**Product:** refillable plastic bobbin for wire braiding machines

**Who needs it and why**
- Cable and hose plants wind fine wire onto bobbins, empty them on the braider and refill them. They own several sets per machine.
- Bobbins that spread, snag wire or lose their drive stop the whole machine.

**Use**
- Strand: up to eight copper or steel wires of 0.08 to 0.20 mm, at up to 15 N.
- Holds at least 1.3 kg of copper; weighs at most 120 g empty.
- The strand's start is secured without tape or tools, clear of the end faces. The operator can find that place from above.
- Goes on either way up; the drive engages within a quarter turn.
- Indoors, with wire dust and light oil.

**Must fit**
- Plain 11 mm h9 spindle right through, with a 1 mm root radius at its seat.
- 80 mm between the carrier's seat and its sprung latch, which both bear within 34 mm diameter. The latch takes up 0.5 mm either way.
- Clear space of 84 mm diameter round the spindle.
- Winder's cross pin, ISO 2338, 3 x 22, its axis 2.5 mm inside the end face. The carrier's dogs use the same room.

**Loads**
- 2 N m at a hard start of the winder.
- 200 N from the winder's nut on the end face.
- A full winding at 15 N may spread each flange by 0.5 mm at most.

**Business**
- 50,000 bobbins a year.
- Unit cost of €1.50 or less, with the tools spread over four years.

**Maker**
- A technical plastics moulder.
- Tools may have two side slides at most, and no collapsing cores.
- One assembler per shift, and no space to store parts while they cure.

The designer's answer:

**What the wire and the machine ask**

- Copper wound at about 70% fill weighs 0.7 × 8.96 = 6.3 g/cm³, so 1.3 kg needs 207 cm³ of winding room.
- The strand pulls at up to 37 mm radius: 15 N × 37 mm = 0.56 N m. The winder's 2 N m start therefore governs the drive.
- A 22 mm pin pressing at its ends gives 2 N m / (2 × 11 mm) = 91 N on each slot wall.
- I estimate that a full winding at 15 N pushes each flange outward with 1,500 N. Over the wound face, π × (37² − 17²) = 3,390 mm², that is 0.44 MPa. This governs the flanges.

**1. A hollow barrel, closed by a plug at each end**

The bobbin must locate on an 11 mm spindle, but a barrel that takes in the 22 mm cross pin is much thicker. Three layouts could do it.

- *Solid barrel with an 11.2 mm bore.* Filling the room between the plugs adds about π/4 × (25² − 11.2²) × 56 = 22 cm³, or 30 g. The bobbin would then weigh over 130 g, and the thick wall would sink and cool slowly.
- *Two halves joined at mid-length.* The seam lies where 0.08 mm wire runs, and the joint carries the 1,500 N that tries to part the flanges.
- *One-piece spool with separate end plugs.* The flange thrust stays within one moulding, and the joints lie in the end faces, away from the wire.

I take the third. A core cannot leave a 25 mm hollow through an 11.2 mm bore, so the plugs, here called hubs, must be separate. Moulding one hub with the spool would save a joint. But a single core about 68 mm long, drafted 1 degree, changes the wall by 1.2 mm from end to end. Two cores meeting in the middle keep it between 4 and 4.5 mm.

Both hubs are the same piece. That lets the bobbin go on either way up, and one hub tool serves the cost aim.

**2. Sizes from the pin outward**

The 22 mm pin sits inside a 26 mm joint seat. A 4 mm wall round the seat makes the barrel 34 mm.

Flanges of 80 mm leave 2 mm all round inside the carrier's 84 mm. Filled to 3 mm below the rim, the winding room is 234 cm³, or about 1.47 kg of copper. A 76 mm flange filled the same way holds only 202 cm³, which is too little.

**3. Flanges that resist spreading**

The flange tapers from 6 mm at the root to 3 mm at the rim, with an R2 fillet at the barrel. The flange itself is weakest under the recess round the hub, where 4.4 mm remains. Taken as strips clamped there, the flange bends with about 126 N mm per mm of root: 6 × 126 / 4.4² = 39 MPa. An even 3 mm flange clamped at the barrel would see 105 MPa, close to the strength of moist glass-filled nylon, with nothing left for creep. Two places must still be worked out before release: the barrel's 4 mm wall, which sees 6 × 158 / 4² = 59 MPa if it takes all the bending, and the anchor hole, whose edge can see two to three times the flange's stress.

The material is PA6-GF30, which light oil does not harm. I estimate 0.2 to 0.3 mm of spread at a conditioned modulus of 5.5 GPa, with the root held rigid. Unfilled PA6, at about 1 GPa when moist, would spread more than 1 mm.

The inner faces are coned by 5 degrees, which also releases the side jaws. The outer face drops 1 mm toward the rim, and R1.5 edges round the rim for wire and hands.

**4. Spindle and drive in one hub**

- The bore is 11.2 mm, which gives 0.20 to 0.24 mm of play on the h9 spindle. It is parallel for 7.1 mm.
- Tilted in the first hub, the shaft can stray 0.12 + 0.243 / 7.1 × 59.4 = 2.2 mm at the far one. The 18 mm funnel there catches 3.5 mm.
- A 13.5 mm mouth, 1.5 mm deep, clears the spindle's root radius.
- Four slots at 90 degrees let the pin seat every quarter turn. They are 3.2 mm wide at their deepest point and about 3.3 mm at the face.
- The slot floor is an arc: 7.1 mm deep at the bore, 4.4 mm at the pin's ends, and nothing at 30.5 mm diameter. The pin's underside, at 4.0 mm, clears it, and the arc stays away from the joint.
- The pin presses at 2.5 mm depth, within the hub's 3 mm plate.

**5. A joint for the torque, with a stop for the thrust**

Glue needs curing space, screws add parts and labour, and a press fit relaxes as nylon creeps. An ultrasonic shear weld needs none of these and suits nylon, which melts and sets sharply.

- The hub's 26.6 mm land melts 2.5 mm deep into the 26 mm seat.
- The weld area is π × 26 × 2.5 = 204 mm². At 2 N m it shears with 2,000 / (13 × 204) = 0.75 MPa, so no key is needed.
- A spigot with 0.1 mm of play a side enters the seat before the land touches, and centres the hub.
- A gap between the two 45 degree cones holds about 80 mm³, for 66 mm³ of displaced plastic.
- The hub's shoulder stops on the recess floor and passes the nut's 200 N into the barrel: 200 / 129 mm² = 1.6 MPa. If the weld took all of it instead, it would see 200 / 204 = 1 MPa.

**6. Where the strand starts**

Eight 0.20 mm wires bundle to about 0.7 mm, so a 1.5 mm hole through one flange takes them. It stands 19.6 mm from the axis, just clear of the root fillet. A groove 2.5 mm wide and 1.5 mm deep leads the end over a rounded lip into the 1.5 mm ring gap round the hub.

The hub stands 0.5 mm proud of the flange, so the wire's end stays off the carrier. A raised arrow on the other flange, 0.3 mm high and so below the hub's face, shows where the hole lies.

**Making the pieces**

- **Spool, 50,000 a year:** injection moulded. Two side jaws form the barrel and inner flange faces, within the limit of two slides. Two end cores form the rest, with a pin for the anchor hole. A diaphragm gate at mid-length fills evenly round the barrel and is drilled out at 25 mm. The hollow has 1 degree of draft; the weld seats are parallel.
- **Hub, 100,000 a year:** injection moulded in a two-plate tool parting under the head. A diaphragm gate in the bore is drilled out at 11.2 mm. A ring pocket keeps the walls thin, and webs carry the slots across it.
- **Bought parts:** none. The nylon runs directly on the steel spindle, which saves bushes.

**Assembly**

1. Drill out the gates and remove flash, above all along the jaw seam.
2. Stand the spool in a nest with an upright mandrel, which centres the bore of each hub. Set the first hub with a slot toward the arrow, and weld it down to its shoulder while the nylon is dry.
3. Turn the spool over, set the second hub with a slot toward the anchor hole, and weld it.
4. Gauge the bores with an 11 mm mandrel and check run-out.

**Check against the brief**

| Target | Verdict |
|---|---|
| 1.3 kg of copper | Met: about 1.47 kg at 70% fill |
| 120 g empty | Met: 103 g |
| 80 mm between seat and latch | 80 mm over the hub faces as drawn; moulding, welding and moisture have to be added up against the latch's 0.5 mm |
| Bearing within 34 mm | Met: only the hub faces touch |
| 84 mm clear space | Met: 80 mm |
| Spindle and cross pin | Pin met: the slot is 3.3 mm wide at its axis. Spindle open: hubs welded 0.1 mm off to opposite sides use up the 0.2 mm of play, so the weld nest must centre both on one mandrel, or the bores must grow |
| Either way up, quarter turn | Met: like hubs, slots at 90 degrees |
| Strand start | Place met: below the hub face, marked by the arrow. Hold to be tested: the first turns must lock the end by friction |
| 2 N m | To be tested by twisting samples: 0.75 MPa in the weld is low, but the pin's ends press the slot walls over small patches |
| 200 N nut | Met at the shoulder: 1.6 MPa. Bending of the slotted hub, if the nut bears near the bore, is to be tested |
| 0.5 mm flange spread | Not shown: 0.2 to 0.3 mm estimated, before creep and the barrel wall's give; to be worked out, then tested |
| Dust and light oil | To be tested: oil does not harm the nylon, but dust may wear the bores |
| Two slides, no curing | Met: two side jaws, solid end cores, welded joints. One assembler per shift is not shown: the steps must be timed |
| €1.50 | Not costed; one hub tool, no bought parts and quick welds serve it, but quotes, with the tools spread over 200,000 bobbins, must show it |

**Weak spots**

- Creep adds to the flange spread, and the winding also squeezes the hollow barrel, so wound samples must be measured after storage. Neither has a sum yet; if the spread passes 0.5 mm, or the barrel wall or anchor hole is overstressed, the flange root and barrel wall must be thicker.
- The 6 mm flange roots need a long hold in the mould.
- The jaw seam crosses the winding surface and must stay free of flash.
- Nicked rims and worn bores cannot be repaired; such bobbins are discarded.

design.py (build123d, millimetres) builds the pieces and their assembly, and ends with product, the parts list, where each made piece names the folder of its shop programs. Its other words: bodies: what moves as one, the first standing still; joins: how the copies of a body hold; order: each copy with the way it comes from, and how far; part_of: the larger machine; yearly: how many are made in a year; spec: the ratings, loads, sizes and flows of such a product.

FILE: design.py
"""Refillable bobbin for a wire braiding machine: a hollow spool with a slotted drive hub welded into each end."""
from math import radians, tan

from build123d import *


LENGTH = 80  # from hub face to hub face
DRAFT = 0.5
CORNER_R = 0.5  # inside corners of recess, slots and pocket

# Spool
FLANGE_D = 80
FLANGE_ROOT = 6  # bears the side thrust of the full winding
FLANGE_RIM, RIM_R = 3, 1.5
CROWN_D, CROWN_DROP, CROWN_R = 70, 1, 10  # the outer face falls away to the rim
BARREL_D, ROOT_R = 34, 2
WAIST_D, WAIST_L = 25, 3.5  # the hollow's middle, where the gate is drilled out
RECESS_D = 37
RECESS_DEPTH = 1.5
ANCHOR_D, ANCHOR_AT = 1.5, 19.6  # from the axis, in line with the arrow
GROOVE_W, ANCHOR_R = 2.5, 0.4  # leads the strand's end over a rounded lip into the gap round the hub
ARROW_TIP, ARROW_NECK, ARROW_TAIL = 24.5, 28.2, 33.8  # from the axis
ARROW_HEAD_W, ARROW_SHAFT_W, ARROW_H = 4.2, 1.2, 0.3

# Hub
HUB_D, HUB_PROUD = 34, 0.5
BORE_D = 11.2  # runs on the machine's plain spindle, ISO 286 11 h9
BORE_DEPTH = 8.6
MOUTH_D, MOUTH_DEPTH = 13.5, 1.5
FUNNEL_D = 18  # a 45 degree funnel catches the spindle as it comes through the barrel
SLOTS = 4
PIN_L, PIN_DEPTH = 22, 2.5  # each pair of slots takes the winder's cross pin, ISO 2338 3 x 22, or the carrier's dogs
SLOT_W, SLOT_SPAN, SLOT_DEPTH = 3.2, 30.5, 8  # the floors of a pair lie on one arc, so deep at the axis
HUB_WALL, HUB_PLATE, BOSS_D, WEB_END = 1.7, 3, 18.8, 7.5  # a ring pocket cores it out from the inner side

# Ultrasonic shear joint of hub and spool
CONE_D, SEAT_D = 31.5, 26  # the barrel's 45 degree mouth and the parallel seat below it
WELD_FIT, WELD_DEPTH = 0.3, 2.5  # the hub's land is so much larger a side, and melts so far into the seat
SPIGOT_END, SPIGOT_PLAY, LEAD_IN = 10, 0.1, 0.5  # the spigot centres the hub and shuts the melt in from below
TRAP_W = 0.4  # between the two cones; it takes the weld's flash

SLOPE = tan(radians(DRAFT))
HEAD_H = HUB_PROUD + RECESS_DEPTH
HUB_H = BORE_DEPTH + (FUNNEL_D - BORE_D) / 2
SEAT_DEPTH = HEAD_H + (CONE_D - SEAT_D) / 2
SLOT_R = (SLOT_SPAN**2 / 4 + SLOT_DEPTH**2) / (2 * SLOT_DEPTH)
SPOOL_END = LENGTH / 2 - HUB_PROUD
SHOULDER = SPOOL_END - RECESS_DEPTH
RIM_TOP = SPOOL_END - CROWN_DROP


def corners(shape, *points):
    """The shape's vertices at these points."""
    return [shape.vertices().sort_by_distance(point)[0] for point in points]


def make_spool():
    """Barrel and both flanges, about the middle of the barrel."""
    with BuildPart() as spool:
        with BuildSketch(Plane.XZ) as section:
            root, crown = (BARREL_D / 2, SPOOL_END - FLANGE_ROOT), (CROWN_D / 2, SPOOL_END)
            rim = (FLANGE_D / 2, RIM_TOP - FLANGE_RIM), (FLANGE_D / 2, RIM_TOP)
            recess = (RECESS_D / 2, SHOULDER)
            Polygon((WAIST_D / 2, 0), (BARREL_D / 2, 0), root, *rim, crown, (RECESS_D / 2 + RECESS_DEPTH * SLOPE, SPOOL_END), recess,
                    (CONE_D / 2, SHOULDER), (SEAT_D / 2, LENGTH / 2 - SEAT_DEPTH), (SEAT_D / 2, LENGTH / 2 - SPIGOT_END),
                    (WAIST_D / 2, WAIST_L / 2), align=None)
            fillet(corners(section, root), ROOT_R)
            fillet(corners(section, *rim), RIM_R)
            fillet(corners(section, crown), CROWN_R)
            fillet(corners(section, recess), CORNER_R)
        revolve(axis=Axis.Z)
        mirror(about=Plane.XY)

        # Groove under the lower flange, from the anchor hole to the gap round the hub
        with BuildSketch(Plane.XY.offset(-SPOOL_END)):
            with Locations((0, -(ANCHOR_AT + HUB_D / 2) / 2)):
                SlotCenterToCenter(ANCHOR_AT - HUB_D / 2, GROOVE_W, rotation=90)
        extrude(amount=RECESS_DEPTH, taper=DRAFT, mode=Mode.SUBTRACT)

        # Anchor hole for the strand's end
        with BuildSketch():
            with Locations((0, -ANCHOR_AT)):
                Circle(ANCHOR_D / 2)
        extrude(amount=-SPOOL_END, mode=Mode.SUBTRACT)
        fillet(spool.edges(Select.LAST).sort_by(Axis.Z)[0], ANCHOR_R)

        # Raised arrow, which shows from above where the anchor hole lies
        with BuildSketch(Plane.XY.offset(SPOOL_END)):
            Polygon((0, -ARROW_TIP), (-ARROW_HEAD_W / 2, -ARROW_NECK), (ARROW_HEAD_W / 2, -ARROW_NECK), align=None)
            with Locations((0, -ARROW_NECK)):
                Rectangle(ARROW_SHAFT_W, ARROW_TAIL - ARROW_NECK, align=(Align.CENTER, Align.MAX))
        extrude(amount=ARROW_H)
    return spool.part


def make_slots():
    """The room of two opposite drive slots: a disc, which has the slot's width at its lowest point."""
    with BuildPart() as slots:
        with BuildSketch(Plane.XZ):
            with Locations((0, SLOT_R - SLOT_DEPTH)):
                Circle(SLOT_R)
        extrude(amount=SLOT_W, both=True)
        with BuildSketch(Plane.YZ):
            with Locations((0, SLOT_R - SLOT_DEPTH)):
                Trapezoid(SLOT_W + 4 * SLOT_R * SLOPE, 2 * SLOT_R, 90 - DRAFT, rotation=180)
        extrude(amount=2 * SLOT_R, both=True, mode=Mode.INTERSECT)
        fillet(slots.edges().filter_by(GeomType.ELLIPSE), CORNER_R)
    return slots.part


def make_hub():
    """Slotted plug, its outer face on z = 0 and its spigot toward -z."""
    spigot, land, cone = SEAT_D / 2 - SPIGOT_PLAY, SEAT_D / 2 + WELD_FIT, CONE_D / 2 - TRAP_W
    skirt, land_end = spigot - HUB_WALL, SEAT_DEPTH + WELD_DEPTH
    with BuildPart() as hub:
        with BuildSketch(Plane.XZ) as section:
            tip = (spigot, -SPIGOT_END)
            pocket = (BOSS_D / 2 + (HUB_H - HUB_PLATE) * SLOPE, -HUB_PLATE), (skirt - (SPIGOT_END - HUB_PLATE) * SLOPE, -HUB_PLATE)
            Polygon((MOUTH_D / 2, 0), (MOUTH_D / 2 - MOUTH_DEPTH * SLOPE, -MOUTH_DEPTH), (BORE_D / 2, -MOUTH_DEPTH),
                    (BORE_D / 2, -BORE_DEPTH), (FUNNEL_D / 2, -HUB_H), (BOSS_D / 2, -HUB_H), *pocket, (skirt, -SPIGOT_END), tip,
                    (spigot, -land_end), (land, -land_end), (land, land - cone - HEAD_H), (cone, -HEAD_H),
                    (HUB_D / 2, -HEAD_H), (HUB_D / 2 - HEAD_H * SLOPE, 0), align=None)
            chamfer(corners(section, tip), LEAD_IN)
            fillet(corners(section, *pocket), CORNER_R)
        revolve(axis=Axis.Z)

        # Webs carry the slots across the pocket, and back the weld land
        with BuildSketch(Plane.XY.offset(-HEAD_H)):
            with PolarLocations((BOSS_D / 2 + skirt) / 2, SLOTS):
                Rectangle(2 * HUB_WALL, SLOT_W + 2 * HUB_WALL)
        extrude(amount=WEB_END - HEAD_H, dir=(0, 0, -1), taper=DRAFT)

        for pair in range(SLOTS // 2):
            add(make_slots(), rotation=(0, 0, pair * 360 / SLOTS), mode=Mode.SUBTRACT)
    return hub.part


if __name__ == "__main__":
    spool, hub = make_spool(), make_hub()
    assembly = Compound(children=[
        Location((0, 0, LENGTH / 2)) * spool,  # Spool-1
        Location((0, 0, LENGTH)) * hub,  # Hub-1
        Location((0, 0, 0), (180, 0, 0)) * hub,  # Hub-2
    ])

NYLON = {"material": "PA6-GF30", "finish": "#d6d7c3 plastic"}
product = {
    "name": "Braiding machine bobbin",
    "yearly": 50000,
    "part_of": "wire braiding machine",
    "pieces": {"Spool": {"folder": "spool", **NYLON}, "Hub": {"folder": "hub", **NYLON}},
    "bodies": {"bobbin": ["Spool-1", "Hub-1", "Hub-2"]},
    "joins": [["Hub-1", "Spool-1", "weld"], ["Hub-2", "Spool-1", "weld"]],  # ultrasonic; the lands are drawn as moulded, before they melt
    "order": [
        {"put": ["Spool-1"]},
        {"put": ["Hub-1"], "from": [0, 0, 1], "travel": 2 * HUB_H},
        {"put": ["Hub-2"], "from": [0, 0, -1], "travel": 2 * HUB_H},
    ],
    "spec": {
        "size": [FLANGE_D, FLANGE_D, LENGTH],
        "grams": 103,
        "mates": [[copy, face] for copy in ("Hub-1", "Hub-2") for face in ("spindle 11", "cross pin 3 x 22")],
        "loads": [
            {"on": "Hub-1", "newtons": 200, "way": [0, 0, -1]},  # the winder's nut
            {"on": "Hub-1", "newtons": 90, "way": [0, 1, 0], "at": [PIN_L / 2, SLOT_W / 2, LENGTH - PIN_DEPTH]},  # one end of the drive pin at a hard start; the other end presses the opposite slot alike
            {"on": "Spool-1", "newtons": 15, "way": [1, 0, 0], "at": [0, -BARREL_D / 2, LENGTH / 2]},  # the strand
            *[{"on": "Spool-1", "newtons": 1500, "way": [0, 0, side], "at": [0, 0, LENGTH / 2 + side * (SPOOL_END - FLANGE_ROOT)]}
              for side in (1, -1)],  # the full winding, wound at 15 N: its side thrust, spread all round each flange
            {"on": "Spool-1", "newtons": 150, "way": [0, 0, -1], "at": [CROWN_D / 2, 0, LENGTH - HUB_PROUD]},  # a hand on the flange's edge
        ],
    },
}
